We sell ball and butterfly valve packages to people who build water-treatment and process skids. On the small valves they want a pneumatic quarter-turn actuator with spring return, so that the valve closes clockwise by itself when air or power is lost. Today we buy these in and earn nothing on them. I want our own: 10,000 a year, about €45 each to make, tested and labelled.

It has to bolt to an ISO 5211 F05 valve with an 11 mm square stem, and some valves have the square turned by 45 degrees. On top it needs the VDI/VDE 3845 face for a switch box (80 x 30 pattern, shaft end 20 mm high). On the side it needs the VDI/VDE 3845 solenoid face with two G1/8 ports. Many sites only have 3 bar, but some run 8. It's the 20 Nm class, meaning air torque at 6 bar with no springs in. At 3 bar I need 3.8 Nm left at the end of the air stroke, and at least 3 Nm at the end of the spring stroke. The drive must carry 29.2 Nm at the stem at 8 bar. Both ends of the 90 degree swing must be adjustable by 5 degrees either way. A stroke should take under a second.

Space on the skids is tight: no more than 165 mm long, 90 mm wide and 115 mm above the valve flange, without the solenoid valve, and under 1.6 kg because it hangs on thin pipe. Expect damp rooms, -20 to +80 °C, and half a million cycles without greasing. Fitters will open it whatever the label says, so nothing may fly out when they do. Materials, processes and suppliers are up to you.

**Design reasoning**

**1. The torque window at 3 bar**

The 3 bar site sets the springs and the 8 bar site sets the strength. I allow 0.7 Nm for seals and thrust ring, then 7% for teeth and guides.

- End of air stroke: 3.8 / 0.93 + 0.7 = 4.8 Nm before friction.
- End of spring stroke: 3 / 0.93 + 0.7 = 3.9 Nm before friction.

Air must therefore beat the fully compressed springs by 4.8 Nm, and the relaxed springs must still give 3.9 Nm.

**2. Two opposed pistons on one pinion**

Two pistons share one bore, with air between them and springs outside. Their racks turn the shaft from opposite sides, so the tooth forces cancel as side loads.

- Bore 50 mm and pitch radius 10 mm give 2 x 0.6 x 1,963 x 10 = 23.6 Nm at 6 bar and 11.8 Nm at 3 bar.
- A single piston with the same stroke needs a 71 mm bore. With 14.5 mm of metal below, 15.5 mm above and the 20 mm shaft end, it stands 121 mm high, over the 115 mm limit. It would also push the shaft sideways with 3,140 N at 8 bar.
- A 40 mm bore with a 16 mm pitch radius gives similar torque, but leaves under 2 mm of depth for the rack behind the tooth roots. The chosen pair leaves over 12 mm at mid-width, enough for ribs.

The quarter turn takes 10 x π/2 = 15.7 mm of stroke.

**3. Springs that fit the window and stay caged**

Three springs a side, 1.9 mm wire, 19.2 mm outside, ten active coils, 2.56 N/mm. Free length is 71.8 mm and fitted length 43.8 mm.

- Closed: 6 x 2.56 x 28 = 430 N, or 4.3 Nm.
- Open: 6 x 2.56 x 43.7 = 671 N, or 6.7 Nm. That leaves air 5.1 Nm.

Shear stress swings between about 530 and 830 MPa, so the wire is shot-peened. I estimate a fatigue factor of 1.2 peened and 0.95 unpeened.

Loose springs would still push after the 30 mm cap screws were out, because they have 28 mm to expand and the thread holds for only 22.4 mm. Each spring is therefore caged by a moulded seat, a moulded sleeve and a riveted pin. The caged length is 1.5 mm more than fitted, so with the valve closed, two turns of the cap screws release the load with about 20 mm of thread still engaged.

Half the length is 21.2 (crown) + 3 (web) + 45.8 (cartridge) + 2.5 (cap wall) = 72.5 mm, so the unit is 145 mm long.

**4. Body: an extrusion with its air passage built in**

Aluminium 6063-T6, 53 x 80 mm, bulging to 60 mm round the bore. The 5 mm wall sees 0.8 x 25 / 5 = 4 MPa at 8 bar. The body holds about 0.64 kg; in iron it would weigh 1.7 kg and break the mass limit alone. A die-cast body would need draft along 108 mm of bore. The extrusion needs none, and it brings the 4 mm passage to the spring chambers without deep drilling, which serves the €45.

**5. Pistons with cast teeth**

At 20,000 a year, cutting the teeth of each rack is the cost to avoid. The piston is die-cast in A380 with its teeth, and only the head is turned. The price is more backlash: 0.25 mm in all, or 1.4 degrees. It does not shift the end positions, because the stops act on the shaft.

A 12 mm head alone would tip in a 50 mm bore. A guide band on the head and a polyamide pad behind the rack's tail stand 41 mm apart.

**6. Shaft and bearings**

Free-cutting steel, nickel-plated, 16 teeth of module 1.25. The even count lets two equal pistons stand at equal depth. The tip diameter of 23.25 mm passes the 25 mm lower bore, so the shaft goes in from below. A double-square socket takes the stem in either position. At the 17 mm neck, 29.2 Nm gives about 33 MPa of shear.

Both bearings are acetal. The lower seal is larger than the upper, so at 8 bar air pushes the shaft down with 0.8 x π/4 x (25² - 16²) = 232 N. A thrust ring, washer and retaining ring on top carry that.

**7. Stops on the shaft**

A cam under the top wall meets two M6 screws, 9.5 mm either side of the axis. At 8 bar the open stop takes (31.4 - 6.7) / 0.0095 = 2,600 N. The upper bush takes about 2,100 N of that, or 12 MPa. Set to 85 degrees, the screw touches only with its inner edge, at a lever of 6.3 mm: it then takes about 3,900 N, and the bush 3,200 N or 18 MPa. The cam fits the shaft at one angle only, but would also go on upside down. An unsymmetrical flat must prevent that; it isn't in the model yet.

**8. Air ways**

Port 2 feeds the middle chamber through a 4 mm hole. Port 4 lets both spring chambers breathe. A stroke moves 62 cm³; in one second that is 4.9 m/s through the 4 mm hole. There are no cables or internal hoses.

**Making**

- Body and port plate: extruded, sawn, machined, anodised.
- End caps: die-cast A380, with joint face, pilot and seal groove milled in one set-up, then powder-coated. Walls have draft.
- Pistons: die-cast, head and grooves turned in one chucking.
- Shaft: turned, milled, hobbed, broached. The hob needs the neck as run-out.
- Stop cam: investment-cast 17-4PH stainless, hole broached, then hardened.
- Upper bush: turned acetal. Lower bush, guide bands and thrust ring: moulded acetal.
- Rack pads: moulded PA6. Spring seats and sleeves: moulded PA6-GF30.
- Cartridge pins: cold-headed brass. Passage plugs: moulded NBR. Label: die-cut polyester.
- Springs: coiled, ground, peened, coated.
- Bought: ten NBR O-rings, stainless screws, nuts and washers, and a stainless spring-steel retaining ring.

**Assembly and service**

1. Push the plugs into the passage. From below, fit the upper O-ring, then press in the upper bush.
2. Fit bush and seal to the shaft. Bring the cam in through the cylinder, chamfered mouth down, and push the shaft up through it.
3. Add thrust ring, washer and retaining ring.
4. Fit seal, guide band and pad to each piston and grease them, offer both racks at once with the shaft some 60 degrees past open, and wind them in. With the slot across the body, both heads must lie 20.8 mm below the ends; one tooth out shows as 3.9 mm.
5. Plug three cartridges onto each piston. Fit the caps; their lugs enter the bore before they meet the springs.
6. Fit stop screws, port plate and label. Set each stop while the cam is off it, lock the nuts, and test for leaks and torque.

For service, vent the air and let the valve close. Then the caps come off first and the cartridges stay caged.

**Check against the brief**

- Valve face (50 mm circle, 4 x M6, 11 mm double square), switch-box face (80 x 30, 20 mm shaft end) and solenoid face (24 x 32, two G1/8 ports 24 mm apart): met.
- 20 Nm class: 23.6 Nm before friction, about 21 Nm after; to be tested.
- End of air stroke, 3.8 Nm at 3 bar: 4.1 Nm estimated at 90 degrees, and 3.9 Nm with the stop set to 95; to be tested. Springs 1.5 mm longer would take 6 x 2.56 x 1.5 x 10 x 0.93 = 214 Nmm, or 0.2 Nm, off both and miss at 95 degrees with 3.7 Nm. The 0.1 Nm to spare on air hangs on my friction guess and must be measured at 95 degrees. Springs 3% too strong would also miss there (6.85 x 0.03 x 0.93 = 0.19 Nm), so their load needs a limit of +2%, not yet specified.
- End of spring stroke, 3 Nm: estimated 3.3 Nm, or 3.2 Nm with the stop backed out to -5 degrees; to be tested.
- 29.2 Nm at 8 bar: the shaft's neck sees 33 MPa against about 215 MPa of shear yield: met. The cast teeth see an estimated 600 MPa on their flanks, where A380 starts to yield at about 1.8 x 160 = 290 MPa: missed. The racks need a material that yields above 600 / 1.8 = 330 MPa, such as aluminium 7075-T6 with cut teeth, which costs more. The cam's 2 mm ring sees an estimated 170 MPa, and up to 290 with a trimmed stop; cast 304 gives way at about 205 MPa. The cam is therefore cast in 17-4PH and hardened to yield above 900 MPa, which costs a heat treatment. To be tested.
- Adjustment of 5 degrees either way at both ends: met in travel, with 1 mm of screw outward and 0.6 mm inward. Missed in strength: at 85 degrees and 8 bar the M6 screw bends at 3,900 x 2.4 / 10.7 = 870 MPa, and class 70 stainless yields at 450. Its tip must be domed to centre the load.
- Size: 145 of 165 long, 78.5 of 90 wide with the stop screws backed out, 100 of 115 high: met.
- Mass: 1.38 of 1.6 kg: met.
- Stroke under a second: to be tested with the solenoid valve.
- Fail-closed, clockwise: met on loss of air. On loss of power it needs a solenoid valve that vents when unpowered.
- Nothing flies out when opened: met with the air off, even if the drive is held open. With the stop at 95 degrees the springs then push a cap for 1.5 + 16.6 = 18.1 mm, where 16 mm screws would let go after about 8 mm. All eight are therefore M5 x 30: 30 - 7.6 (flange and washer) - 18.1 leaves 4.3 mm in the thread. Their deep holes end 1 mm short of the port-plate threads, and beside the switch-box threads they leave (42.4 - 30) / 2 - 5 = 1.2 mm of wall; whether that survives tapping must be tried. With the air on it is missed: with both caps off and the open stop screw backed clear of the cam, 8 bar shoots the pistons out. The shaft needs a stop that can't be undone from outside.
- -20 to +80 °C and half a million cycles: to be tested. There is no cushioning, so the cam takes every impact. That load, and the upper bush's creep under 18 MPa at 80 °C, must be worked out before release.
- Damp: to be tested. Aluminium is coated outside and screws are stainless. The retaining ring holds the shaft against 232 N and in plain spring steel would be the first part to rust, so it is bought in stainless spring steel.
- €45: not costed; quotes must settle it. Cast teeth, the extruded passage and moulded small parts serve it.
- Racks can be fitted a tooth out, since no master tooth prevents it; the depth check in step 4 catches it.

design.py (build123d, millimetres) builds the pieces and their assembly, and ends with product, the parts list, where each made piece names the folder of its shop programs. Its other words: bodies: what moves as one, the first standing still; joins: how the copies of a body hold; joints: a tree, each at 0 in the pose drawn; after: joints that move first; holds_by: the pair that keeps a setting, or hand, or load; flexible: thin and springy; stops: copies that meet at the end of a range; couples: gears, screws, belts and cables; springs: their two ends; order: each copy with the way it comes from, and how far; show: about six seconds of the product at work; set: formed after fitting; yearly: how many are made in a year; spec: the ratings, loads, sizes and flows of such a product; drives: what moves each axis. Part 1 of 2:

FILE: design.py
"""Spring-return pneumatic quarter-turn actuator: rack and pinion, 20 Nm class, flange F05."""
from math import acos, atan2, cos, hypot, pi, radians, sin, sqrt, tan

from build123d import *


# Threads: major diameter, pitch, tap drill
M4, M5, M6, G18 = (4, 0.7, 3.3), (5, 0.8, 4.2), (6, 1, 5), (9.728, 0.907, 8.8)
M4_CLEAR, M5_CLEAR = 4.5, 5.5
DRILL_POINT, TAP_RUNOUT, COUNTERSINK = 140, 2.5, 0.3

# Body
BODY_L, BODY_W, BODY_H, BODY_CORNER = 108, 53, 80, 1.5
AXIS_Z, BULGE_R, BULGE_BLEND = 39.5, 30, 2
BORE, BORE_LEAD, LEAD_ANGLE = 50, 1, 30
CAP_HOLES = (42.4, 68)  # as far out as the washers allow, to clear the switch-box threads
CAP_THREAD = 23  # ends short of the port plate's threads
TOP_HOLES = (80, 30)  # VDI/VDE 3845 AA1
TOP_THREAD = 8  # VDI/VDE 3845
TOP_RECESS_D = 22
TOP_RECESS_DEPTH = 1
FLANGE_PCD, FLANGE_THREAD, CENTRING_D, CENTRING_DEPTH = 50, 9, 35, 3  # ISO 5211 F05
LOWER_BORE, SHAFT_BORE_LEAD, TOP_HOLE = 25, 1, 16.5
UPPER_BORE, UPPER_BORE_TOP, UPPER_BORE_LEAD = 19.5, 77.6, 0.6  # one seat for the upper bush and the O-ring above it
THRUST_FACE_D, THRUST_FACE_Z = 24, 65
CAM_ROOM_D, CAM_ROOM_Z = 33, 63.5  # the cam turns right round in it while the racks are wound in
STOP_PITCH, STOP_Z = 19, AXIS_Z + 20
STOP_FACE_D, STOP_FACE_DEPTH = 13.5, 0.8
STOP_GLAND_D, STOP_HOLE_DEPTH = 8.8, 18  # a 90 degree cone, narrower than the nut's face, crushes the O-ring down to the root of the screw's thread
STOP_GLAND_DEPTH = (STOP_GLAND_D - M6[0]) / 2
STOP_SEAL_SINK = STOP_GLAND_DEPTH * (1 - sqrt(0.5))  # the cord lies equally far from screw, washer and cone

# Air ways
AIR_D, FEED_Z, VENT_Z = 4, 60.5, 64.5  # port 2 feeds the middle chamber, port 4 vents the springs
PASSAGE_Y, PASSAGE_Z = 19.5, 66
BREATHER_D, BREATHER_X, BREATHER_ANGLE, BREATHER_DEPTH = 3, 51.5, 30, 9
SCALLOP_D, SCALLOP_SINK, SCALLOP_L = 16, 0.8, 4  # sinks each breather's lip below the passing piston seal, and ramps out
PLUG_SEAT_D, PLUG_SEAT_DEPTH, PLUG_D, PLUG_L, PLUG_CHAMFER = 5, 4.5, 6, 2.7, 0.7

# Port plate
PLATE_L, PLATE_T, PLATE_TOP = 65, 12, 77.5
PLATE_H, PLATE_RELIEF, PLATE_CORNER = 42, 0.8, 0.5
PORT_Z = PLATE_TOP - PLATE_H / 2
PORT_PITCH, VALVE_HOLES, PORT_THREAD, PORT_DEPTH = 24, (24, 32), 7.5, 9  # VDI/VDE 3845 solenoid face, G1/8
TRANSFER_Z, TRANSFER_D, TRANSFER_DEPTH, TRANSFER_GLAND_D, TRANSFER_GLAND_DEPTH = 62.5, 8, 5.5, 11, 1.2
PLATE_SCREW_PITCH, PLATE_SCREW_Z, PLATE_THREAD = 50, 72, 10
PLATE_CBORE_D, PLATE_CBORE_DEPTH = 8, 5.5

# Seals: bore and cord of each O-ring, and their glands
PISTON_SEAL, CAP_SEAL = (45, 2.5), (53, 2)
UPPER_SEAL, LOWER_SEAL, STOP_SEAL, PORT_SEAL = (16, 2), (21, 2), (5, 1.5), (8, 1.5)
SHAFT_GLAND_W, SHAFT_GLAND_DEPTH, PISTON_GLAND_DEPTH = 2.6, 1.75, 2.2  # the four moving seals are squeezed by 12%
LOWER_GLAND_D, SEAL_GROOVE_D = LOWER_BORE - 2 * SHAFT_GLAND_DEPTH, BORE - 2 * PISTON_GLAND_DEPTH
CAP_GROOVE_W, CAP_GROOVE_DEPTH = 2.6, 1.55
CAP_GROOVE_D = sum(CAP_SEAL)

# Gearing
MODULE, TEETH, PRESSURE_ANGLE, SHIFT = 1.25, 16, 20, 0.3
BACKLASH, RACK_BACKLASH = 0.08, 0.17  # off the hobbed teeth and off the cast ones
PITCH_R, TOOTH_PITCH = MODULE * TEETH / 2, MODULE * pi
TIP_R, ROOT_R = PITCH_R + MODULE * (1 + SHIFT), PITCH_R - MODULE * (1.25 - SHIFT)
SWING, TRIM = 90, 5  # anticlockwise from above, opening; a stop screw sets each end by TRIM either way
RACK_RATIO = PITCH_R * radians(1)

# Pinion shaft; heights from the valve face
SHAFT_BOTTOM, SHAFT_TOP, SHAFT_CHAMFER = 1, BODY_H + 20, 0.5
LOWER_D, LOWER_TOP, LOWER_SEAL_Z, LOWER_BUSH_Z = 24.5, 15.5, 5.5, 11
NECK_D, TEETH_FROM, TEETH_TO = 17, 27, 52.5
CAM_SEAT_D, CAM_FLATS, MASTER_ANGLE, CAM_SEAT_TOP = 18.5, 16.4, 90, 62.5  # five flats of a hexagon and a round master land, set so that a flat's driving edge lies behind the open lobe
UPPER_D, UPPER_TOP, UPPER_LEAD = UPPER_BORE - 2 * SHAFT_GLAND_DEPTH, 78.5, 0.8
COLLAR_D, COLLAR_TOP, COLLAR_CONE = 14, BODY_H + 3, 1.5
CLIP_GROOVE_D, CLIP_GROOVE_W = 13.4, 1.1  # DIN 471, 14 x 1
STUB_D, STUB_FLATS, FLATS_L, STUB_CHAMFER = 12, 9, 10, 1
SLOT_W, SLOT_DEPTH = 4, 4  # VDI/VDE 3845 drive slot with M6
STUB_THREAD = 12
SOCKET, SOCKET_DEPTH, SOCKET_PILOT, PILOT_DEPTH, SOCKET_MOUTH = 11, 12, 11.5, 14, 16  # ISO 5211 double square, countersunk at 90 degrees

# Plain bearings and the rings on the shaft
BUSH_L, BUSH_SLIT, BUSH_GROOVE_DEPTH, BUSH_END_PLAY, RUNNING_PLAY = 5.8, 1.2, 1.25, 0.2, 0.2
LOWER_GROOVE_D = LOWER_BORE - 2 * BUSH_GROOVE_DEPTH
BUSH_FLANGE_D, BUSH_FLANGE_T, BUSH_PRESS, BUSH_LEAD, UPPER_PLAY = 23, 1.5, 0.08, 0.4, 0.16
UPPER_BUSH_L, UPPER_SEAL_Z = UPPER_BORE_TOP - SHAFT_GLAND_W - THRUST_FACE_Z, UPPER_BORE_TOP - SHAFT_GLAND_W / 2
RING_D = 20
RING_BORE, RING_T, END_FLOAT = 14.3, 1, 0.5
SHIM_BORE, SHIM_T = 14.1, 1  # DIN 988, 14 x 20 x 1
CLIP_Z = BODY_H - TOP_RECESS_DEPTH + RING_T + SHIM_T
CLIP_T, CLIP_D, CLIP_OFFSET, CLIP_LUG_R, CLIP_LUG_W, CLIP_GAP, CLIP_EYE = 1, 17, 0.3, 10, 7.4, 0.8, 1.7

# Stop cam
CAM_R, CAM_FACE, CAM_REACH, CAM_TIP_R, CAM_ROOT_R, CAM_LOBE_T = 11.3, 10, 13, 1, 2, 10  # the whole tip of a stop screw bears on its lobe
CAM_FIT, CAM_LEAD = 0.1, 0.4
CAM_H = THRUST_FACE_Z - BUSH_FLANGE_T - END_FLOAT - TEETH_TO

# Piston; z outward from the crown, the rack on the -x side
CROWN_X, HEAD_D, HEAD_L, HEAD_CHAMFER, CROWN_DRAFT, PISTON_WEB = 21.2, 49.5, 12, 0.3, 1, 3
SEAL_GROOVE_Z, SEAL_GROOVE_W = 3.9, 3.4
BAND_GROOVE_D, BAND_Z, BAND_W = 47, 8.7, 3
SKIRT_D, SKIRT_DRAFT = 43, 4
RACK_L, RACK_W, RACK_BACK_R, RACK_PARTING, RACK_DRAFT, RACK_SIDE_BLEND = 40.4, 24, 24.5, 12.5, 2, 2
HAUNCH_H, HAUNCH_REACH, HAUNCH_BLEND = 3.5, 8, 8  # it carries the rack's pull across the crown, short of pinion and opposite rack
VALLEY_W, VALLEY_L, VALLEY_Z = 3.5, 14, -7.8  # valleys leave four gussets of the haunch
RACK_GAPS = range(-2, 6)  # counted from the gap that faces the shaft at 0 degrees
RACK_LINE = PITCH_R + SHIFT * MODULE
CHANNELS, CHANNEL_PITCH, CHANNEL_W, CHANNEL_L, CHANNEL_Z, CHANNEL_FLOOR, CHANNEL_DRAFT = 3, 7.2, 4, 25, -13.3, 14.8, 3
SUMP_W, SUMP_L, SUMP_Z, SUMP_FLOOR = 3.4, 9, -5.6, 12.7  # the channels run deeper behind the toothless root
PAD_Z, PAD_L, PAD_W, PAD_SEAT, PAD_PLAY = -32.7, 10, 20, 21.8, 0.5
PEG_PITCH, PEG_D, PEG_L, PEG_WALL, PEG_HOLE_DEPTH, PEG_DRAFT, PEG_PLAY = 11, 7, 3, 1.2, 6.5, 4, 0.3

# Where the cartridges sit: each plugs onto a post of the piston, and a cone in the cap gathers its free end
CARTRIDGES, CARTRIDGE_CIRCLE_R = 3, 11.5  # a side
POCKET_D, MIDDLE_POCKET_D, POCKET_DEPTH, POCKET_DRAFT, CAST_FILLET = 19.8, 22, 3, 5, 0.8
WELL_D, WELL_R = 5.5, 16.5  # wells between the pockets save metal
POST_D, POST_BORE, POST_CHAMFER, POST_PLAY = 12.3, 6.6, 0.5, 0.2  # the cartridge's pin runs into its bore
CONE_H, CONE_ANGLE = 2.5, 45

# End cap; z outward from the joint face
CAP_H, CAP_FLANGE, FLANGE_DRAFT, FLANGE_EDGE = 18.5, 6, 1.5, 0.7
DOME_DRAFT, DOME_RIM, DOME_BLEND = 2.5, 2.5, 1.5
CAP_END_WALL, CAP_CORE_DRAFT, CAP_CORE_BLEND = 2.5, 3, 2
PILOT_LUGS, PILOT_D, PILOT_L, PILOT_CHAMFER, PILOT_RIB_R, PILOT_RIB = 6, BORE - 0.1, 3.5, 0.4, 24.2, (4.6, 5.6)
RELIEF_W, RELIEF_L, RELIEF_Y, RELIEF_DEPTH, RELIEF_DRAFT = 4.5, 27, 34, 3, 6

# Spring cartridge
# Shot-peened springs for a 3 bar supply: 72 N closed and 112 N open
WIRE, SPRING_D, ACTIVE_COILS, SPRING_FREE = 1.9, 19.2, 10, 71.8
SEAT_FLANGE_D, SEAT_FLANGE_T, SEAT_EDGE = 18.8, 1, 0.4
GUIDE_D, GUIDE_BORE, GUIDE_FLOOR, GUIDE_DRAFT, GUIDE_LEAD = 15.1, POST_D + POST_PLAY, 1.6, 2, 0.6
SEAT_H, SLEEVE_H, SLEEVE_HOLE, SEAT_HOLE = 5.3, 21.7, 3.3, 2.1
PIN_D, PIN_END, PIN_HEAD_D, PIN_HEAD_T, TAIL_D, RIVET_D, RIVET_T = 3, 28.2, 5.2, 1, 2, 3.4, 0.7  # loose, the cartridge is 1.5 longer than fitted
SLEEVE_X, SEAT_X = CROWN_X + PISTON_WEB, BODY_L / 2 + CAP_H - CAP_END_WALL
SPRING_FITTED = SEAT_X - SLEEVE_X - 2 * SEAT_FLANGE_T

# Fasteners and label
CAP_SCREW_L, STOP_SCREW_L, PLATE_SCREW_L = 30, 25, 16  # the cap screws hold until the springs are caged, even with the drive held open
CAP_WASHER, PLATE_WASHER, STOP_WASHER = (5.1, 8.8, 1.6), (4.1, 7, 1.2), (6.4, 12, 1.6)  # two DIN 7980, and ISO 7089: bore, outside, thickness
WASHER_SLIT, NUT_H = 0.6, 5.2
LABEL, LABEL_CORNER, LABEL_Z = (60, 18, 0.2), 2, 13

UP = (Align.CENTER, Align.CENTER, Align.MIN)
DOWN = (Align.CENTER, Align.CENTER, Align.MAX)


def slope(angle):
    return tan(radians(angle))


def turned(points):
    """A solid of revolution about z from (radius, z) corners."""
    with BuildPart() as solid:
        with BuildSketch(Plane.XZ):
            with BuildLine():
                Polyline(*points, close=True)
            make_face()
        revolve(axis=Axis.Z)
    return solid.part


def drilled(d, depth):
    """A drilled hole with its point, from z = 0 down."""
    return turned([(0, 0), (d / 2, 0), (d / 2, -depth), (0, -depth - d / 2 / slope(DRILL_POINT / 2))])


def tapped(thread, depth, drill_depth=None, flat=False):
    """A countersunk tapped hole, from z = 0 down."""
    r, core = thread[0] / 2, thread[2] / 2
    floor = drill_depth or depth + TAP_RUNOUT
    point = 0 if flat else core / slope(DRILL_POINT / 2)
    return turned([(0, 0), (r + COUNTERSINK, 0), (r, -COUNTERSINK), (r, -depth), (core, -depth), (core, -floor), (0, -floor - point)])


def cored(d, depth, draft, blend=CAST_FILLET):
    """A drafted pocket with a rounded floor of diameter d on z = 0, opening upward."""
    with BuildPart() as pocket:
        Cone(d / 2, d / 2 + depth * slope(draft), depth, align=UP)
        fillet(pocket.edges().filter_by(GeomType.CIRCLE).sort_by(Axis.Z)[0], blend)
    return pocket.part


def channel(width, length, depth, draft):
    """A drafted slot with round ends and a rounded floor on z = 0, opening upward; its length lies along y."""
    with BuildPart() as slot:
        with BuildSketch():
            SlotOverall(length, width, rotation=90)
        extrude(amount=depth, taper=-draft)
        fillet(slot.edges().group_by(Axis.Z)[0], CAST_FILLET)
    return slot.part


def spring_pockets():
    """Three cartridge pockets, a fourth that takes away the thin webs between them, and three wells; floors on z = 0."""
    pocket, middle, well = (cored(d, POCKET_DEPTH + CAST_FILLET, POCKET_DRAFT) for d in (POCKET_D, MIDDLE_POCKET_D, WELL_D))
    with BuildPart() as pockets:
        add(middle)
        with PolarLocations(CARTRIDGE_CIRCLE_R, CARTRIDGES):
            add(pocket)
        with PolarLocations(WELL_R, CARTRIDGES, start_angle=180 / CARTRIDGES):
            add(well)
    return pockets.part


def spring_post():
    """A hollow post on z = 0 that carries a cartridge's sleeve; its foot lies in the piston's web."""
    height, r, bore = HEAD_L - PISTON_WEB, POST_D / 2, POST_BORE / 2
    top, mouth, foot = r - height * slope(GUIDE_DRAFT), bore + height * slope(SKIRT_DRAFT), r + CAST_FILLET + 0.2
    with BuildPart() as post:
        with BuildSketch(Plane.XZ) as section:
            Polygon((0, -1), (foot, -1), (foot, 0), (r, 0), (top, height), (mouth, height), (bore, 0), (0, 0), align=None)
            fillet([section.vertices().sort_by_distance((x, 0, 0))[0] for x in (r, bore)], CAST_FILLET)
            chamfer(section.vertices().sort_by_distance((top, height, 0))[0], POST_CHAMFER)
        revolve(axis=Axis.Z)
    return post.part


# Faces of the body, each with z pointing out of the metal
TOP = Plane.XY.offset(BODY_H)
BOTTOM = Plane(origin=(0, 0, 0), x_dir=(1, 0, 0), z_dir=(0, 0, -1))
FRONT = Plane(origin=(0, -BODY_W / 2, 0), x_dir=(1, 0, 0), z_dir=(0, -1, 0))
BACK = Plane(origin=(0, BODY_W / 2, 0), x_dir=(-1, 0, 0), z_dir=(0, 1, 0))
ENDS = [Plane(origin=(s * BODY_L / 2, 0, AXIS_Z), x_dir=(0, s, 0), z_dir=(s, 0, 0)) for s in (1, -1)]


TO_PASSAGE = Vector(0, PASSAGE_Y, PASSAGE_Z - AXIS_Z).normalized()


def breather(side):
    """Where the slanted hole from a spring chamber to the passage starts, and its direction."""
    way = TO_PASSAGE * cos(radians(BREATHER_ANGLE)) - Vector(side, 0, 0) * sin(radians(BREATHER_ANGLE))
    return Vector(side * BREATHER_X, 0, AXIS_Z) + TO_PASSAGE * BORE / 2, way


def scallop_centre(side):
    """The middle of the ball that ends the scallop round a breather."""
    return Vector(side * (BODY_L / 2 - SCALLOP_L), 0, AXIS_Z) + TO_PASSAGE * ((BORE - SCALLOP_D) / 2 + SCALLOP_SINK)


def body_section(bore=BORE):
    """The extrusion, in (y, z)."""
    with BuildSketch() as section:
        with Locations((0, BODY_H / 2)):
            RectangleRounded(BODY_W, BODY_H, BODY_CORNER)
        with Locations((0, AXIS_Z)):
            Circle(BULGE_R)
        fillet([v for v in section.vertices() if abs(abs(v.X) - BODY_W / 2) < 0.01 and abs(v.Y - AXIS_Z) < BULGE_R], BULGE_BLEND)
        with Locations((0, AXIS_Z)):
            Circle(bore / 2, mode=Mode.SUBTRACT)
        with Locations((PASSAGE_Y, PASSAGE_Z)):
            Circle(AIR_D / 2, mode=Mode.SUBTRACT)
    return section.sketch


def make_body():
    lead, upper_lead = SHAFT_BORE_LEAD * slope(LEAD_ANGLE), UPPER_BORE_LEAD * slope(LEAD_ANGLE)
    shaft_bore = turned([
        (0, 0), (CENTRING_D / 2, 0), (CENTRING_D / 2, CENTRING_DEPTH), (LOWER_BORE / 2 + lead, CENTRING_DEPTH),
        (LOWER_BORE / 2, CENTRING_DEPTH + SHAFT_BORE_LEAD), (LOWER_BORE / 2, AXIS_Z), (CAM_ROOM_D / 2, AXIS_Z),
        (CAM_ROOM_D / 2, CAM_ROOM_Z), (THRUST_FACE_D / 2, CAM_ROOM_Z), (THRUST_FACE_D / 2, THRUST_FACE_Z),
        (UPPER_BORE / 2 + upper_lead, THRUST_FACE_Z), (UPPER_BORE / 2, THRUST_FACE_Z + UPPER_BORE_LEAD),
        (UPPER_BORE / 2, UPPER_BORE_TOP), (TOP_HOLE / 2, UPPER_BORE_TOP), (TOP_HOLE / 2, BODY_H), (0, BODY_H)])
    stop_hole = turned([
        (0, STOP_FACE_DEPTH), (STOP_FACE_D / 2, STOP_FACE_DEPTH), (STOP_FACE_D / 2, -STOP_FACE_DEPTH), (STOP_GLAND_D / 2, -STOP_FACE_DEPTH),
        (M6[0] / 2, -STOP_FACE_DEPTH - STOP_GLAND_DEPTH), (M6[0] / 2, -STOP_HOLE_DEPTH), (0, -STOP_HOLE_DEPTH)])
    with BuildPart() as scallop:
        Sphere(SCALLOP_D / 2)
        Cylinder(SCALLOP_D / 2, SCALLOP_D, align=UP)
    cap_hole, top_hole, plate_hole = tapped(M5, CAP_THREAD), tapped(M5, TOP_THREAD), tapped(M4, PLATE_THREAD)
    flange_hole, vent = tapped(M6, FLANGE_THREAD), drilled(AIR_D, BODY_W / 2 - PASSAGE_Y)
    section = body_section()
    with BuildPart() as body:
        with BuildSketch(Plane.YZ):
            add(section)
        extrude(amount=BODY_L / 2, both=True)
        add(shaft_bore, mode=Mode.SUBTRACT)
        for side, end in zip((1, -1), ENDS):
            with Locations(end):
                Cone(BORE / 2, BORE / 2 + BORE_LEAD * slope(LEAD_ANGLE), BORE_LEAD, align=DOWN, mode=Mode.SUBTRACT)
                with GridLocations(*CAP_HOLES, 2, 2):
                    add(cap_hole, mode=Mode.SUBTRACT)
                with Locations((side * PASSAGE_Y, PASSAGE_Z - AXIS_Z)):
                    Cylinder(PLUG_SEAT_D / 2, PLUG_SEAT_DEPTH, align=DOWN, mode=Mode.SUBTRACT)
            with Locations(Plane(origin=scallop_centre(side), x_dir=-TO_PASSAGE, z_dir=end.z_dir)):
                add(scallop.part, mode=Mode.SUBTRACT)
            start, way = breather(side)
            with Locations(Plane(origin=start, z_dir=way)):
                Cylinder(BREATHER_D / 2, 2 * BREATHER_DEPTH, mode=Mode.SUBTRACT)
        with Locations(TOP):
            Cylinder(TOP_RECESS_D / 2, TOP_RECESS_DEPTH, align=DOWN, mode=Mode.SUBTRACT)
            with GridLocations(*TOP_HOLES, 2, 2):
                add(top_hole, mode=Mode.SUBTRACT)
        with Locations(BOTTOM):
            with PolarLocations(FLANGE_PCD / 2, 4, start_angle=45):
                add(flange_hole, mode=Mode.SUBTRACT)
        with Locations(FRONT):
            with Locations((-STOP_PITCH / 2, STOP_Z), (STOP_PITCH / 2, STOP_Z)):
                add(stop_hole, mode=Mode.SUBTRACT)
        with Locations(BACK):
            with Locations((-PORT_PITCH / 2, FEED_Z)):
                Cylinder(AIR_D / 2, BODY_W / 2, align=DOWN, mode=Mode.SUBTRACT)
            with Locations((PORT_PITCH / 2, VENT_Z)):
                add(vent, mode=Mode.SUBTRACT)
            with Locations((-PLATE_SCREW_PITCH / 2, PLATE_SCREW_Z), (PLATE_SCREW_PITCH / 2, PLATE_SCREW_Z)):
                add(plate_hole, mode=Mode.SUBTRACT)
    return body.part


def plate_section():
    """The port plate's profile, in (y, z) from the middle of its back; the hollow clears the body's bulge."""
    with BuildSketch() as section:
        Rectangle(PLATE_T, PLATE_H, align=(Align.MIN, Align.CENTER))
        with Locations((-BODY_W / 2, AXIS_Z - PORT_Z)):
            Circle(BULGE_R + PLATE_RELIEF, mode=Mode.SUBTRACT)
        fillet([v for v in section.vertices() if abs(abs(v.Y) - PLATE_H / 2) < 0.01], PLATE_CORNER)
    return section.sketch


def make_port_plate():
    face = Plane(origin=(0, PLATE_T, 0), x_dir=(-1, 0, 0), z_dir=(0, 1, 0))
    port, valve_hole = tapped(G18, PORT_THREAD, PORT_DEPTH, flat=True), tapped(M5, PLATE_T)
    section = plate_section()
    with BuildPart() as plate:
        with BuildSketch(Plane.YZ):
            add(section)
        extrude(amount=PLATE_L / 2, both=True)
        with Locations(face):
            with GridLocations(PORT_PITCH, 0, 2, 1):
                add(port, mode=Mode.SUBTRACT)
            with GridLocations(*VALVE_HOLES, 2, 2):
                add(valve_hole, mode=Mode.SUBTRACT)
            with Locations((0, PLATE_SCREW_Z - PORT_Z)), GridLocations(PLATE_SCREW_PITCH, 0, 2, 1):
                CounterBoreHole(M4_CLEAR / 2, PLATE_CBORE_D / 2, PLATE_CBORE_DEPTH)
        with Locations(Plane.XZ), Locations((0, TRANSFER_Z - PORT_Z)), GridLocations(PORT_PITCH, 0, 2, 1):
            Cylinder(TRANSFER_GLAND_D / 2, TRANSFER_GLAND_DEPTH, align=DOWN, mode=Mode.SUBTRACT)
            Cylinder(TRANSFER_D / 2, TRANSFER_DEPTH, align=DOWN, mode=Mode.SUBTRACT)
    return plate.part


def cap_casting(stock=0.0):
    """The end cap as it leaves the die, with stock on its joint face."""
    deck = CAP_H - CAP_END_WALL
    dome_r = lambda z: BULGE_R - z * slope(DOME_DRAFT)
    with BuildPart() as flange:  # with the blend at the foot of the dome, which runs out at its sides
        with BuildSketch(Plane.XZ) as foot:
            Polygon((0, 0), (BODY_H, 0), (BODY_H, CAP_FLANGE), (dome_r(CAP_FLANGE), CAP_FLANGE), (dome_r(deck), deck), (0, deck), align=None)
            fillet(foot.vertices().sort_by_distance((BULGE_R, CAP_FLANGE, 0))[0], DOME_BLEND)
        revolve(axis=Axis.Z)
        with BuildSketch(), Locations((0, BODY_H / 2 - AXIS_Z)):
            RectangleRounded(BODY_W, BODY_H, BODY_CORNER)
        extrude(amount=deck + 1, taper=FLANGE_DRAFT, mode=Mode.INTERSECT)
        fillet([e for e in flange.edges().filter_by(GeomType.LINE) if abs(e.center().Z - CAP_FLANGE) < 0.01], FLANGE_EDGE)
    room = cored(BORE - 2 * deck * slope(CAP_CORE_DRAFT), deck + stock, CAP_CORE_DRAFT, CAP_CORE_BLEND)
    relief = channel(RELIEF_W, RELIEF_L, RELIEF_DEPTH + stock, RELIEF_DRAFT)
    with BuildPart() as cap:
        Cone(dome_r(0), dome_r(CAP_H), CAP_H, align=UP)
        fillet(cap.edges().filter_by(GeomType.CIRCLE).sort_by(Axis.Z)[-1], DOME_RIM)
        add(flange.part)
        if stock:
            extrude(cap.faces().sort_by(Axis.Z)[0], amount=stock)
        with Locations(Location((0, 0, deck), (180, 0, 0))):
            add(room, mode=Mode.SUBTRACT)
            with PolarLocations(CARTRIDGE_CIRCLE_R, CARTRIDGES):
                foot = GUIDE_BORE / 2 + GUIDE_LEAD - POST_PLAY
                Cone(foot, foot - CONE_H * slope(CONE_ANGLE), CONE_H, align=UP)
        # ribs on its wall end in lugs that centre the cap in the bore before it meets the springs
        with BuildSketch(Plane.XY.offset(deck + 1).reverse()), PolarLocations(PILOT_RIB_R, PILOT_LUGS, start_angle=180 / PILOT_LUGS):
            RectangleRounded(*PILOT_RIB, 2 * CAST_FILLET)
        extrude(amount=deck + 1 + PILOT_L, taper=CAP_CORE_DRAFT)
        with GridLocations(0, 2 * RELIEF_Y, 1, 2), Locations(Location((0, 0, RELIEF_DEPTH), (180, 0, 90))):
            add(relief, mode=Mode.SUBTRACT)
    return cap.part


def make_end_cap():
    casting = cap_casting()
    pilot = turned([(PILOT_D / 2, 0), (BULGE_R, 0), (BULGE_R, -PILOT_L), (PILOT_D / 2 - PILOT_CHAMFER, -PILOT_L), (PILOT_D / 2, PILOT_CHAMFER - PILOT_L)])
    with BuildPart() as cap:
        add(casting)
        add(pilot, mode=Mode.SUBTRACT)
        with BuildSketch():
            Circle((CAP_GROOVE_D + CAP_GROOVE_W) / 2)
            Circle((CAP_GROOVE_D - CAP_GROOVE_W) / 2, mode=Mode.SUBTRACT)
        extrude(amount=CAP_GROOVE_DEPTH, mode=Mode.SUBTRACT)
        with GridLocations(*CAP_HOLES, 2, 2):
            Hole(M5_CLEAR / 2)
    return cap.part


def crown_line(reach):
    """The crown's drafted face in (x, z); its ridge is where the die parts."""
    return [(-reach, (reach - RACK_PARTING) * slope(CROWN_DRAFT)), (-RACK_PARTING, 0), (reach, (reach + RACK_PARTING) * slope(CROWN_DRAFT))]


def piston_casting(stock=0.0):
    """The piston as it leaves the die, with stock on its head."""
    mouth, tip, root = (RACK_LINE + k * MODULE for k in (-1.25, -1, 1.25))
    half_gap = lambda u: TOOTH_PITCH / 4 + RACK_BACKLASH / 2 + (RACK_LINE - u) * slope(PRESSURE_ANGLE)
    across = lambda u: Plane(origin=(-u, 0, 0), x_dir=(0, -1, 0), z_dir=(-1, 0, 0))
    hollow = channel(CHANNEL_W, CHANNEL_L, BORE / 2 - CHANNEL_FLOOR, CHANNEL_DRAFT)
    sump = channel(SUMP_W, SUMP_L, CHANNEL_FLOOR - SUMP_FLOOR + 1, CHANNEL_DRAFT)
    valley = channel(VALLEY_W, VALLEY_L, tip + HAUNCH_REACH, RACK_DRAFT)
    peg_hole = cored(PEG_D - 2 * PEG_HOLE_DEPTH * slope(PEG_DRAFT), PEG_HOLE_DEPTH + 1, PEG_DRAFT)
    crown = RACK_PARTING * slope(CROWN_DRAFT)
    with BuildPart() as rack:
        with BuildSketch(across(RACK_PARTING), mode=Mode.PRIVATE) as plan:
            with Locations((0, crown)):
                Rectangle(RACK_W, RACK_L + crown, align=(Align.CENTER, Align.MAX))
                Rectangle(RACK_W + 2 * RACK_SIDE_BLEND + 2, PISTON_WEB, align=(Align.CENTER, Align.MIN))
            fillet(plan.vertices().sort_by_distance((0, 0, 0))[:2], RACK_SIDE_BLEND)
        extrude(plan.sketch, amount=RACK_BACK_R - RACK_PARTING + 1, taper=RACK_DRAFT)
        extrude(plan.sketch, amount=RACK_PARTING + HAUNCH_REACH + 1, dir=(1, 0, 0), taper=RACK_DRAFT)
        Cylinder(RACK_BACK_R, 3 * RACK_L, mode=Mode.INTERSECT)
        # the toothed face, which sweeps into the crown over a haunch
        with BuildSketch(Plane.XZ) as face:
            toe = crown_line(HAUNCH_REACH)[-1]
            Polygon((-tip, -BORE), (BORE, -BORE), (BORE, 1), (toe[0], 1), toe, (-tip, -HAUNCH_H), align=None)
            fillet(face.vertices().sort_by_distance((-tip, -HAUNCH_H, 0))[0], HAUNCH_BLEND)
            with Locations(*[(0, -CROWN_X - k * TOOTH_PITCH) for k in RACK_GAPS]):
                Polygon((-mouth, -half_gap(mouth)), (-mouth, half_gap(mouth)), (-root, half_gap(root)), (-root, -half_gap(root)), align=None)
            fillet([v for v in face.vertices() if abs(v.X + root) < 0.01], 0.25 * MODULE)
        extrude(amount=RACK_W, both=True, mode=Mode.SUBTRACT)
        with Locations(across(tip - CAST_FILLET / 2)), Locations((0, VALLEY_Z)), GridLocations(CHANNEL_PITCH, 0, CHANNELS, 1):
            add(valley, rotation=(0, 180, 0), mode=Mode.SUBTRACT)
        # channels between the ribs of its back
        with Locations(across(CHANNEL_FLOOR)), Locations((0, CHANNEL_Z)), GridLocations(CHANNEL_PITCH, 0, CHANNELS, 1):
            add(hollow, mode=Mode.SUBTRACT)
        with Locations(across(SUMP_FLOOR)), Locations((0, SUMP_Z)), GridLocations(CHANNEL_PITCH, 0, CHANNELS, 1):
            add(sump, mode=Mode.SUBTRACT)
        # the seat of the pad, and the holes for its pegs
        with BuildSketch(across(PAD_SEAT)), Locations((0, PAD_Z)):
            Rectangle(2 * RACK_W, PAD_L + PAD_PLAY)
        extrude(amount=RACK_BACK_R - PAD_SEAT + 1, taper=-PEG_DRAFT, mode=Mode.SUBTRACT)
        with Locations(across(PAD_SEAT - PEG_HOLE_DEPTH)), Locations((0, PAD_Z)), GridLocations(PEG_PITCH, 0, 2, 1):
            add(peg_hole, mode=Mode.SUBTRACT)
    skirt = cored(SKIRT_D + CAST_FILLET, HEAD_L - PISTON_WEB - POCKET_DEPTH, SKIRT_DRAFT)
    pockets, post = spring_pockets(), spring_post()
    with BuildPart() as piston:
        Cylinder(HEAD_D / 2 + stock, HEAD_L, align=UP)
        with BuildSketch(Plane.XZ):
            Polygon((-BORE, -1), (BORE, -1), *crown_line(BORE)[::-1], align=None)
        extrude(amount=BORE, both=True, mode=Mode.SUBTRACT)
        add(rack.part)
        with Locations((0, 0, PISTON_WEB + POCKET_DEPTH)):
            add(skirt, mode=Mode.SUBTRACT)
        with Locations((0, 0, PISTON_WEB)):
            add(pockets, mode=Mode.SUBTRACT)
            with PolarLocations(CARTRIDGE_CIRCLE_R, CARTRIDGES):
                add(post)
    return piston.part


def groove(d, z, width, outside):
    """The ring that a groove of floor diameter d, centred at z, takes away."""
    return turned([(d / 2, z - width / 2), (outside, z - width / 2), (outside, z + width / 2), (d / 2, z + width / 2)])


def make_piston():
    casting = piston_casting()
    grooves = [groove(SEAL_GROOVE_D, SEAL_GROOVE_Z, SEAL_GROOVE_W, BORE), groove(BAND_GROOVE_D, BAND_Z, BAND_W + BUSH_END_PLAY, BORE)]
    with BuildPart() as piston:
        add(casting)
        chamfer(piston.faces().sort_by(Axis.Z)[-1].outer_wire().edges(), HEAD_CHAMFER)
        add(grooves, mode=Mode.SUBTRACT)
    return piston.part


def make_rack_pad():
    """z points at the cylinder wall; the flat back lies on z = 0. Its pegs key it, and the bore shuts it in."""
    peg = (PEG_D - PEG_PLAY) / 2
    hollow = cored(2 * (peg - PEG_WALL - PEG_L * slope(PEG_DRAFT)), PEG_L, PEG_DRAFT)
    with BuildPart() as pad:
        with BuildSketch():
            RectangleRounded(PAD_W, PAD_L, 1)
        extrude(amount=BORE / 2 - PAD_SEAT, taper=1)
        with Locations((0, 0, -PAD_SEAT)):
            Cylinder((BORE - RUNNING_PLAY) / 2, 2 * PAD_L, rotation=(90, 0, 0), mode=Mode.INTERSECT)
        with GridLocations(PEG_PITCH, 0, 2, 1):
            Cone(peg - PEG_L * slope(PEG_DRAFT), peg, PEG_L, align=DOWN)
            add(hollow, rotation=(180, 0, 0), mode=Mode.SUBTRACT)
    return pad.part


def pinion_section():
    """Involute teeth, one of them on +x."""
    alpha = radians(PRESSURE_ANGLE)
    base = PITCH_R * cos(alpha)
    involute = lambda a: tan(a) - a
    half = (TOOTH_PITCH / 2 + 2 * SHIFT * MODULE * tan(alpha) - BACKLASH) / (2 * PITCH_R) + involute(alpha)
    polar = lambda r, a: (r * cos(a), r * sin(a))
    radii = [base + (TIP_R - base) * (k / 6) ** 1.5 for k in range(7)]
    flank = [(r, half - involute(acos(base / r))) for r in radii]
    foot = half + 0.2 * MODULE / ROOT_R
    with BuildSketch() as section:
        with BuildLine():
            for k in range(TEETH):
                a, step = 2 * pi * k / TEETH, 2 * pi / TEETH
                Line(polar(ROOT_R, a - foot), polar(base, a - half))
                Spline(*[polar(r, a - t) for r, t in flank])
                ThreePointArc(polar(TIP_R, a - flank[-1][1]), polar(TIP_R, a), polar(TIP_R, a + flank[-1][1]))
                Spline(*[polar(r, a + t) for r, t in flank[::-1]])
                Line(polar(base, a + half), polar(ROOT_R, a + foot))
                ThreePointArc(polar(ROOT_R, a + foot), polar(ROOT_R, a + step / 2), polar(ROOT_R, a + step - foot))
        make_face()
    return section.sketch


def socket_section():
    with BuildSketch() as section:
        Rectangle(SOCKET, SOCKET)
        Rectangle(SOCKET, SOCKET, rotation=45)
    return section.sketch


def cam_flats(flats):
    """A hexagon's corners, clockwise, with the side at the master land left out: its two neighbours run on until they meet."""
    spots = [(flats, 0), *[(flats / sqrt(3), -90 - 60 * k) for k in range(4)]]
    return [(r * cos(radians(MASTER_ANGLE + a)), r * sin(radians(MASTER_ANGLE + a))) for r, a in spots]


def cam_seat(play=0.0):
    """The section on which the cam sits; it fits in one position only."""
    with BuildSketch() as seat:
        Circle((CAM_SEAT_D + play) / 2)
        Polygon(*cam_flats(CAM_FLATS + play)[::-1], align=None, mode=Mode.INTERSECT)
    return seat.sketch


def shaft_outline():
    """The turned outline without neck and grooves, in (radius, z) from the top down."""
    c = SHAFT_CHAMFER
    return [(STUB_D / 2 - STUB_CHAMFER, SHAFT_TOP), (STUB_D / 2, SHAFT_TOP - STUB_CHAMFER), (STUB_D / 2, COLLAR_TOP + COLLAR_CONE),
            (COLLAR_D / 2, COLLAR_TOP), (COLLAR_D / 2, UPPER_TOP), (UPPER_D / 2 - UPPER_LEAD * slope(LEAD_ANGLE), UPPER_TOP),
            (UPPER_D / 2, UPPER_TOP - UPPER_LEAD), (UPPER_D / 2, CAM_SEAT_TOP), (CAM_SEAT_D / 2 - c, CAM_SEAT_TOP), (CAM_SEAT_D / 2, CAM_SEAT_TOP - c),
            (CAM_SEAT_D / 2, TEETH_TO), (TIP_R - c, TEETH_TO), (TIP_R, TEETH_TO - c), (TIP_R, LOWER_TOP),
            (LOWER_D / 2, LOWER_TOP - c), (LOWER_D / 2, SHAFT_BOTTOM + c), (LOWER_D / 2 - c, SHAFT_BOTTOM)]


# floor diameter, middle and width of each groove in the shaft
SHAFT_GROOVES = {
    "retaining ring": (CLIP_GROOVE_D, CLIP_Z + CLIP_GROOVE_W / 2, CLIP_GROOVE_W),
    "hob run-out": (NECK_D, (LOWER_TOP + TEETH_FROM) / 2, TEETH_FROM - LOWER_TOP),
    "lower bush": (LOWER_GROOVE_D, LOWER_BUSH_Z, BUSH_L + BUSH_END_PLAY),
    "lower seal": (LOWER_GLAND_D, LOWER_SEAL_Z, SHAFT_GLAND_W),
}


def make_pinion_shaft():
    blank = turned([(0, SHAFT_TOP), *shaft_outline(), (0, SHAFT_BOTTOM)])
    grooves = [groove(*sizes, LOWER_D) for sizes in SHAFT_GROOVES.values()]
    teeth, socket, seat = pinion_section(), socket_section(), cam_seat()
    stub_hole, pilot = tapped(M6, STUB_THREAD), drilled(SOCKET_PILOT, PILOT_DEPTH)
    with BuildPart() as shaft:
        add(blank)
        add(grooves, mode=Mode.SUBTRACT)
        with BuildSketch(Plane.XY.offset(TEETH_FROM)):
            Circle(LOWER_D)
            add(teeth, mode=Mode.SUBTRACT)
        extrude(amount=TEETH_TO - TEETH_FROM, mode=Mode.SUBTRACT)
        with BuildSketch(Plane.XY.offset(TEETH_TO)):
            Circle(LOWER_D)
            add(seat, mode=Mode.SUBTRACT)
        extrude(amount=CAM_SEAT_TOP - TEETH_TO, mode=Mode.SUBTRACT)
        with Locations((0, 0, SHAFT_TOP)):
            with GridLocations(STUB_FLATS + STUB_D, 0, 2, 1):
                Box(STUB_D, STUB_D, FLATS_L, align=DOWN, mode=Mode.SUBTRACT)
            Box(SLOT_W, 2 * STUB_D, SLOT_DEPTH, align=DOWN, mode=Mode.SUBTRACT)
            add(stub_hole, mode=Mode.SUBTRACT)
        with Locations(BOTTOM.offset(-SHAFT_BOTTOM)):
            add(pilot, mode=Mode.SUBTRACT)
            Cone(0, SOCKET_MOUTH / 2, SOCKET_MOUTH / 2, align=DOWN, mode=Mode.SUBTRACT)
        with BuildSketch(Plane.XY.offset(SHAFT_BOTTOM)):
            add(socket)
        extrude(amount=SOCKET_DEPTH, mode=Mode.SUBTRACT)
    return shaft.part


def make_stop_cam(stock=0.0):
    """The face on -y meets the right stop screw at 0 degrees; the face on -x meets the left one at 90."""
    tangent = atan2(-CAM_FACE, CAM_REACH) + acos(CAM_R / hypot(CAM_REACH, CAM_FACE))
    lobe = [(0, 0), (0, -CAM_FACE), (CAM_REACH, -CAM_FACE), (CAM_R * cos(tangent), CAM_R * sin(tangent))]
    hole, mouth = cam_seat(CAM_FIT - 2 * stock), cam_seat(CAM_FIT + 2 * CAM_LEAD)
    with BuildPart() as cam:
        Cylinder(CAM_R, CAM_H, align=UP)
        with BuildSketch() as lobes:
            Polygon(*lobe, align=None)
            Polygon(*[(y, x) for x, y in lobe[::-1]], align=None)
            fillet(lobes.vertices().sort_by_distance((0, 0, 0))[-2:], CAM_TIP_R)
            Circle(CAM_R)
            fillet([v for v in lobes.vertices() if abs(min(v.X, v.Y) + CAM_FACE) < 0.01 and hypot(v.X, v.Y) < CAM_R + 0.01], CAM_ROOT_R)
        extrude(amount=CAM_LOBE_T)
        with BuildSketch():
            add(hole)
        extrude(amount=CAM_H, mode=Mode.SUBTRACT)
        with BuildSketch():
            add(mouth)
        extrude(amount=CAM_LEAD + stock, taper=45, mode=Mode.SUBTRACT)
    return cam.part


def ring(bore, outside, height):
    with BuildPart() as part:
        Cylinder(outside / 2, height, align=UP)
        Hole(bore / 2)
    return part.part


def split_ring(groove_d, bore, length):
    """A bearing ring, slit so that it springs into its groove; centred on z = 0."""
    with BuildPart() as part:
        Cylinder((bore - RUNNING_PLAY) / 2, length)
        Hole(groove_d / 2)
        Box(bore, BUSH_SLIT, length, align=(Align.MIN, Align.CENTER, Align.CENTER), mode=Mode.SUBTRACT)
    return part.part


def make_upper_bush():
    """Pressed up into the top wall until its flange seats at z = 0. The flange is the cam's thrust face, and the far end shuts the O-ring's gland."""
    bore, outside = (UPPER_D + UPPER_PLAY) / 2, (UPPER_BORE + BUSH_PRESS) / 2
    with BuildPart() as bush:
        Cylinder(BUSH_FLANGE_D / 2, BUSH_FLANGE_T, align=DOWN)
        Cylinder(outside, UPPER_BUSH_L, align=UP)
        chamfer(bush.edges().filter_by(GeomType.CIRCLE).sort_by(Axis.Z)[-1], BUSH_LEAD)
        Hole(bore)
        chamfer(bush.edges().filter_by(GeomType.CIRCLE).group_by(Axis.Z)[0].sort_by(SortBy.RADIUS)[0], BUSH_LEAD)
    return bush.part


def make_lower_bush():
    return split_ring(LOWER_GROOVE_D, LOWER_BORE, BUSH_L)


def make_guide_band():
    return split_ring(BAND_GROOVE_D, BORE, BAND_W)


def make_thrust_ring():
    return ring(RING_BORE, RING_D, RING_T)


def spring_guide(height, hole):
    """A flanged cup that centres one end of a spring; the pin passes through its floor, and its mouth takes the piston's post or the cap's cone."""
    lean = slope(GUIDE_DRAFT)
    floor = height - GUIDE_FLOOR
    cup = turned([(GUIDE_BORE / 2 + GUIDE_LEAD, 0), (SEAT_FLANGE_D / 2, 0), (SEAT_FLANGE_D / 2, SEAT_FLANGE_T), (GUIDE_D / 2, SEAT_FLANGE_T),
                  (GUIDE_D / 2 - (height - SEAT_FLANGE_T) * lean, height), (hole / 2, height), (hole / 2, floor),
                  (GUIDE_BORE / 2 - floor * lean, floor), (GUIDE_BORE / 2 - GUIDE_LEAD * lean, GUIDE_LEAD)])
    with BuildPart() as guide:
        add(cup)
        rims = guide.edges().filter_by(GeomType.CIRCLE).group_by(Axis.Z)
        fillet([rims[k].sort_by(SortBy.RADIUS)[-1] for k in (0, -2, -1)], SEAT_EDGE)
    return guide.part


def make_spring_seat():
    return spring_guide(SEAT_H, SEAT_HOLE)


def make_spring_sleeve():
    return spring_guide(SLEEVE_H, SLEEVE_HOLE)


def make_cartridge_pin():
    """As orbitally riveted into the seat, whose base is z = 0; its head keeps the spring from flying when a cap comes off."""
    under = SEAT_H - GUIDE_FLOOR
    with BuildPart() as pin:
        for d, z0, z1 in ((RIVET_D, under - RIVET_T, under), (TAIL_D, under, SEAT_H), (PIN_D, SEAT_H, PIN_END - PIN_HEAD_T), (PIN_HEAD_D, PIN_END - PIN_HEAD_T, PIN_END)):
            with Locations((0, 0, z0)):
                Cylinder(d / 2, z1 - z0, align=UP)
    return pin.part


def make_spring():
    return ring(SPRING_D - 2 * WIRE, SPRING_D, SPRING_FITTED)


def make_passage_plug():
    with BuildPart() as plug:
        Cylinder(PLUG_D / 2, PLUG_L, align=DOWN)
        chamfer(plug.edges().filter_by(GeomType.CIRCLE).sort_by(Axis.Z)[0], PLUG_CHAMFER)
    return plug.part


def make_rating_label():
    with BuildPart() as label:
        with BuildSketch():
            RectangleRounded(*LABEL[:2], LABEL_CORNER)
        extrude(amount=LABEL[2])
    return label.part


# Standard parts

def hexagon(flats, height):
    corner = flats / sqrt(3)
    bevel = (corner - 0.95 * flats / 2) * slope(30)
    envelope = turned([(0, 0), (0.95 * flats / 2, 0), (corner, bevel), (corner, height - bevel), (0.95 * flats / 2, height), (0, height)])
    with BuildPart() as part:
        with BuildSketch():
            RegularPolygon(flats / 2, 6, major_radius=False)
        extrude(amount=height)
        add(envelope, mode=Mode.INTERSECT)
    return part.part


def shank(d, length, point=0.6):
    return turned([(0, 0), (d / 2, 0), (d / 2, point - length), (d / 2 - point, -length), (0, -length)])


def hex_screw(d, length, flats, head):
    parts = [hexagon(flats, head), shank(d, length)]
    with BuildPart() as screw:
        add(parts)
    return screw.part


def make_cap_screw():
    return hex_screw(M5[0], CAP_SCREW_L, flats=8, head=3.5)


def make_stop_screw():
    return hex_screw(M6[0], STOP_SCREW_L, flats=10, head=4)


def make_lock_nut():
    blank = hexagon(flats=10, height=NUT_H)
    with BuildPart() as nut:
        add(blank)
        Hole(M6[0] / 2)
    return nut.part


def make_plate_screw(head_d=7, head=4, key=3):
    stem = shank(M4[0], PLATE_SCREW_L, point=0.5)
    with BuildPart() as screw:
        Cylinder(head_d / 2, head, align=UP)
        chamfer(screw.edges().filter_by(GeomType.CIRCLE).sort_by(Axis.Z)[-1], 0.4)
        with BuildSketch(Plane.XY.offset(head)):
            RegularPolygon(key / 2, 6, major_radius=False)
        extrude(amount=-head / 2, mode=Mode.SUBTRACT)
        add(stem)
    return screw.part


def spring_washer(bore, outside, thickness):
    blank = ring(bore, outside, thickness)
    with BuildPart() as washer:
        add(blank)
        Box(WASHER_SLIT, outside, thickness, align=(Align.CENTER, Align.MIN, Align.MIN), mode=Mode.SUBTRACT)
    return washer.part


def make_cap_washer():
    return spring_washer(*CAP_WASHER)


def make_plate_washer():
    return spring_washer(*PLATE_WASHER)


def make_stop_washer():
    return ring(*STOP_WASHER)


def make_thrust_washer():
    return ring(SHIM_BORE, RING_D, SHIM_T)


def make_retaining_ring():
    with BuildPart() as clip:
        with BuildSketch():
            Circle(CLIP_LUG_R)
            Rectangle(2 * CLIP_LUG_R, CLIP_LUG_W, align=(Align.MAX, Align.CENTER), mode=Mode.INTERSECT)
            with Locations((CLIP_OFFSET, 0)):
                Circle(CLIP_D / 2)
            Circle(CLIP_GROOVE_D / 2, mode=Mode.SUBTRACT)
            Rectangle(2 * CLIP_LUG_R, CLIP_GAP, align=(Align.MAX, Align.CENTER), mode=Mode.SUBTRACT)
            with Locations((-(CLIP_LUG_R + CLIP_GROOVE_D / 2 - CLIP_GAP) / 2, 0)), GridLocations(0, (CLIP_LUG_W + CLIP_GAP) / 2, 1, 2):
                Circle(CLIP_EYE / 2, mode=Mode.SUBTRACT)
        extrude(amount=CLIP_T)
    return clip.part


def o_ring(bore, cord, gland=None):
    """As sold, or stretched so that it lies midway between the gland's two diameters."""
    with BuildPart() as seal:
        Torus(sum(gland) / 4 if gland else (bore + cord) / 2, cord / 2)
    return seal.part


def make_piston_o_ring():
    return o_ring(*PISTON_SEAL, (SEAL_GROOVE_D, BORE))


def make_cap_o_ring():
    return o_ring(*CAP_SEAL)


def make_upper_shaft_o_ring():
    return o_ring(*UPPER_SEAL, (UPPER_D, UPPER_BORE))


def make_lower_shaft_o_ring():
    return o_ring(*LOWER_SEAL, (LOWER_GLAND_D, LOWER_BORE))


def make_stop_o_ring():
    return o_ring(*STOP_SEAL, (M6[0], M6[0] + 4 * STOP_SEAL_SINK))


def make_port_o_ring():
    return o_ring(*PORT_SEAL)

# Places. In each side's frame z runs outward along the cylinder from the shaft's axis, and y is up.
SIDES = [Location(end.offset(-BODY_L / 2)) for end in ENDS]
CAP_SCREW_SEATS = [Location(end) * spot * Pos(0, 0, CAP_FLANGE) for end in ENDS for spot in GridLocations(*CAP_HOLES, 2, 2).local_locations]
CARTRIDGE_AXES = [side * spot for side in SIDES for spot in PolarLocations(CARTRIDGE_CIRCLE_R, CARTRIDGES).local_locations]
STOP_SEATS = [Location(FRONT) * Pos(s * STOP_PITCH / 2, STOP_Z, -STOP_FACE_DEPTH) for s in (1, -1)]
PLATE_SCREW_SEATS = [Location(BACK) * Pos(s * PLATE_SCREW_PITCH / 2, PLATE_SCREW_Z, PLATE_T - PLATE_CBORE_DEPTH) for s in (-1, 1)]
STOP_HEAD = CAM_FACE + STOP_SCREW_L - BODY_W / 2 + STOP_FACE_DEPTH
PAD_PLACE = Location(Plane(origin=(-PAD_SEAT, 0, CROWN_X + PAD_Z), x_dir=(0, -1, 0), z_dir=(-1, 0, 0)))

if __name__ == "__main__":
    end_cap, piston, band, pad = make_end_cap(), make_piston(), make_guide_band(), make_rack_pad()
    seat, sleeve, pin, spring = make_spring_seat(), make_spring_sleeve(), make_cartridge_pin(), make_spring()
    plug, plate_screw = make_passage_plug(), make_plate_screw()
    cap_screw, cap_washer, plate_washer = make_cap_screw(), make_cap_washer(), make_plate_washer()
    stop_screw, lock_nut, stop_washer = make_stop_screw(), make_lock_nut(), make_stop_washer()
    piston_seal, cap_seal, stop_seal, port_seal = make_piston_o_ring(), make_cap_o_ring(), make_stop_o_ring(), make_port_o_ring()
    assembly = Compound(children=[
        Location() * make_body(),  # Body-1
        *[Location(end) * end_cap for end in ENDS],  # End cap
        *[Location(end) * Pos(0, 0, CAP_GROOVE_DEPTH / 2) * cap_seal for end in ENDS],  # Cap O-ring
        *[place * cap_washer for place in CAP_SCREW_SEATS],  # Cap washer
        *[place * Pos(0, 0, CAP_WASHER[2]) * cap_screw for place in CAP_SCREW_SEATS],  # Cap screw
        *[Location(end) * Pos(s * PASSAGE_Y, PASSAGE_Z - AXIS_Z) * plug for s, end in zip((1, -1), ENDS)],  # Passage plug
        Location((0, BODY_W / 2, PORT_Z)) * make_port_plate(),  # Port plate-1
        *[Location(BACK) * Pos(s * PORT_PITCH / 2, TRANSFER_Z, TRANSFER_GLAND_DEPTH / 2) * port_seal for s in (-1, 1)],  # Port O-ring
        *[place * plate_washer for place in PLATE_SCREW_SEATS],  # Plate washer
        *[place * Pos(0, 0, PLATE_WASHER[2]) * plate_screw for place in PLATE_SCREW_SEATS],  # Plate screw
        Location(BACK) * Pos(0, LABEL_Z) * make_rating_label(),  # Rating label-1
        *[place * Pos(0, 0, -STOP_SEAL_SINK) * stop_seal for place in STOP_SEATS],  # Stop O-ring
        *[place * stop_washer for place in STOP_SEATS],  # Stop washer
        *[place * Pos(0, 0, STOP_WASHER[2]) * lock_nut for place in STOP_SEATS],  # Lock nut
        *[place * Pos(0, 0, STOP_HEAD) * stop_screw for place in STOP_SEATS],  # Stop screw
        Location() * make_pinion_shaft(),  # Pinion shaft-1
        Location((0, 0, TEETH_TO)) * make_stop_cam(),  # Stop cam-1
        Location((0, 0, LOWER_BUSH_Z)) * make_lower_bush(),  # Lower bush-1
        Location((0, 0, THRUST_FACE_Z)) * make_upper_bush(),  # Upper bush-1
        Location((0, 0, LOWER_SEAL_Z)) * make_lower_shaft_o_ring(),  # Lower shaft O-ring-1
        Location((0, 0, UPPER_SEAL_Z)) * make_upper_shaft_o_ring(),  # Upper shaft O-ring-1
        Location((0, 0, BODY_H - TOP_RECESS_DEPTH)) * make_thrust_ring(),  # Thrust ring-1
        Location((0, 0, CLIP_Z - SHIM_T)) * make_thrust_washer(),  # Thrust washer-1
        Location((0, 0, CLIP_Z)) * make_retaining_ring(),  # Retaining ring-1
        *[side * Pos(0, 0, CROWN_X) * piston for side in SIDES],  # Piston
        *[side * Pos(0, 0, CROWN_X + SEAL_GROOVE_Z) * piston_seal for side in SIDES],  # Piston O-ring
        *[side * Pos(0, 0, CROWN_X + BAND_Z) * Rot(0, 0, 90) * band for side in SIDES],  # Guide band
        *[side * PAD_PLACE * pad for side in SIDES],  # Rack pad
        *[axis * Location((0, 0, SEAT_X), (180, 0, 0)) * seat for axis in CARTRIDGE_AXES],  # Spring seat
        *[axis * Location((0, 0, SEAT_X), (180, 0, 0)) * pin for axis in CARTRIDGE_AXES],  # Cartridge pin
        *[axis * Pos(0, 0, SLEEVE_X + SEAT_FLANGE_T) * spring for axis in CARTRIDGE_AXES],  # Spring
        *[axis * Pos(0, 0, SLEEVE_X) * sleeve for axis in CARTRIDGE_AXES],  # Spring sleeve
    ])


def copies(name, numbers):
    return [f"{name}-{n}" for n in numbers]


def piston_body(n):
    cartridges = range((n - 1) * CARTRIDGES + 1, n * CARTRIDGES + 1)
    return [f"Piston-{n}", f"Piston O-ring-{n}", f"Guide band-{n}", f"Rack pad-{n}", *copies("Spring sleeve", cartridges)]


def bought_seal(sizes):
    return {"bought": "ORING {:g}x{:g}".format(*sizes), "material": "rubber NBR", "finish": "black rubber"}


def stainless(name):
    return {"bought": name, "material": "stainless steel 304", "finish": "stainless steel"}


def point(place, z):
    return [round(v, 3) for v in (place * Pos(0, 0, z)).position]


def side_of(cartridge):
    return 1 if cartridge <= CARTRIDGES else 2


def pistons_force(bar):
    return int(2 * bar / 10 * pi * BORE ** 2 / 4)


RATED_BAR, PEAK_BAR = 3, 8
BOTH, ALL_CARTRIDGES = (1, 2), range(1, 2 * CARTRIDGES + 1)
OUT = {1: [1, 0, 0], 2: [-1, 0, 0]}
STOP_THREAD_END = BODY_W / 2 - STOP_FACE_DEPTH - sqrt(CAM_ROOM_D ** 2 - (STOP_PITCH - M6[0]) ** 2) / 2  # where the hole breaks into the cam's room
PORT_MOUTH = BODY_W / 2 + PLATE_T - 2
PISTONS, STOPS = {1: "right piston", 2: "left piston"}, {1: "closed stop", 2: "open stop"}
STOP_TURNS = [-360, 210]  # degrees of a stop screw, backed out or run in, that move its end of the swing by TRIM
LOCK_TURN = 360 / M6[1] * (STOP_HEAD - STOP_WASHER[2] - NUT_H)  # from tight on its washer back to the screw's head
STOPS_OUT = {name: STOP_TURNS[0] for name in STOPS.values()}

product = {
    "name": "Spring-return pneumatic quarter-turn actuator, size 20, F05",
    "yearly": 10000,
    "pieces": {
        "Body": {"folder": "body", "material": "aluminium 6063-T6", "finish": "anodised aluminium",
                 "threads": [{"male": False, "d": M6[0], "pitch": M6[1], "from": point(seat, -STOP_GLAND_DEPTH), "to": point(seat, -STOP_THREAD_END)} for seat in STOP_SEATS]},
        "End cap": {"folder": "end_cap", "material": "aluminium A380", "finish": "#b4b6b8 paint"},
        "Port plate": {"folder": "port_plate", "material": "aluminium 6063-T6", "finish": "anodised aluminium"},
        "Piston": {"folder": "piston", "material": "aluminium A380", "finish": "aluminium"},
        "Pinion shaft": {"folder": "pinion_shaft", "material": "free-cutting steel 11SMnPb30", "finish": "nickel"},
        "Stop cam": {"folder": "stop_cam", "material": "stainless steel 17-4PH", "finish": "stainless steel"},
        "Upper bush": {"folder": "upper_bush", "material": "acetal (POM)", "finish": "white plastic"},
        "Lower bush": {"folder": "lower_bush", "material": "acetal (POM)", "finish": "white plastic", "flexible": True},
        "Guide band": {"folder": "guide_band", "material": "acetal (POM)", "finish": "white plastic", "flexible": True},
        "Thrust ring": {"folder": "thrust_ring", "material": "acetal (POM)", "finish": "white plastic"},
        "Rack pad": {"folder": "rack_pad", "material": "PA6", "finish": "white plastic"},
        "Spring": {"folder": "spring", "material": "spring steel", "finish": "black paint"},
        "Spring seat": {"folder": "spring_seat", "material": "PA6-GF30", "finish": "#1f8a80 plastic"},
        "Spring sleeve": {"folder": "spring_sleeve", "material": "PA6-GF30", "finish": "#1f8a80 plastic"},
        "Cartridge pin": {"folder": "cartridge_pin", "material": "brass C260", "finish": "brass", "set": True},
        "Passage plug": {"folder": "passage_plug", "material": "rubber NBR", "finish": "black rubber"},
        "Rating label": {"folder": "rating_label", "material": "PET", "finish": "light grey plastic"},
        "Cap screw": stainless(f"ISO4017 M5x{CAP_SCREW_L}"),
        "Cap washer": stainless("DIN7980 M5 spring washer"),
        "Plate screw": stainless(f"ISO4762 M4x{PLATE_SCREW_L}"),
        "Plate washer": stainless("DIN7980 M4 spring washer"),
        "Stop screw": stainless(f"ISO4017 M6x{STOP_SCREW_L}"),
        "Lock nut": stainless("ISO4032 M6"),
        "Stop washer": stainless("ISO7089 M6"),
        "Thrust washer": stainless("DIN988 14x20x1 shim washer"),
        "Retaining ring": {"bought": "DIN471 14x1 circlip", "material": "stainless spring steel", "finish": "stainless steel", "flexible": True},
        "Piston O-ring": bought_seal(PISTON_SEAL),
        "Cap O-ring": bought_seal(CAP_SEAL),
        "Upper shaft O-ring": bought_seal(UPPER_SEAL),
        "Lower shaft O-ring": bought_seal(LOWER_SEAL),
        "Stop O-ring": bought_seal(STOP_SEAL),
        "Port O-ring": bought_seal(PORT_SEAL),
    },
    "bodies": {
        "housing": ["Body-1"],
        "shaft": ["Pinion shaft-1", "Stop cam-1", "Lower bush-1", "Lower shaft O-ring-1", "Thrust washer-1", "Retaining ring-1"],
        **{PISTONS[n]: piston_body(n) for n in BOTH},
        **{STOPS[n]: [f"Stop screw-{n}"] for n in BOTH},
        **{f"{STOPS[n]} lock": [f"Lock nut-{n}"] for n in BOTH},
    },
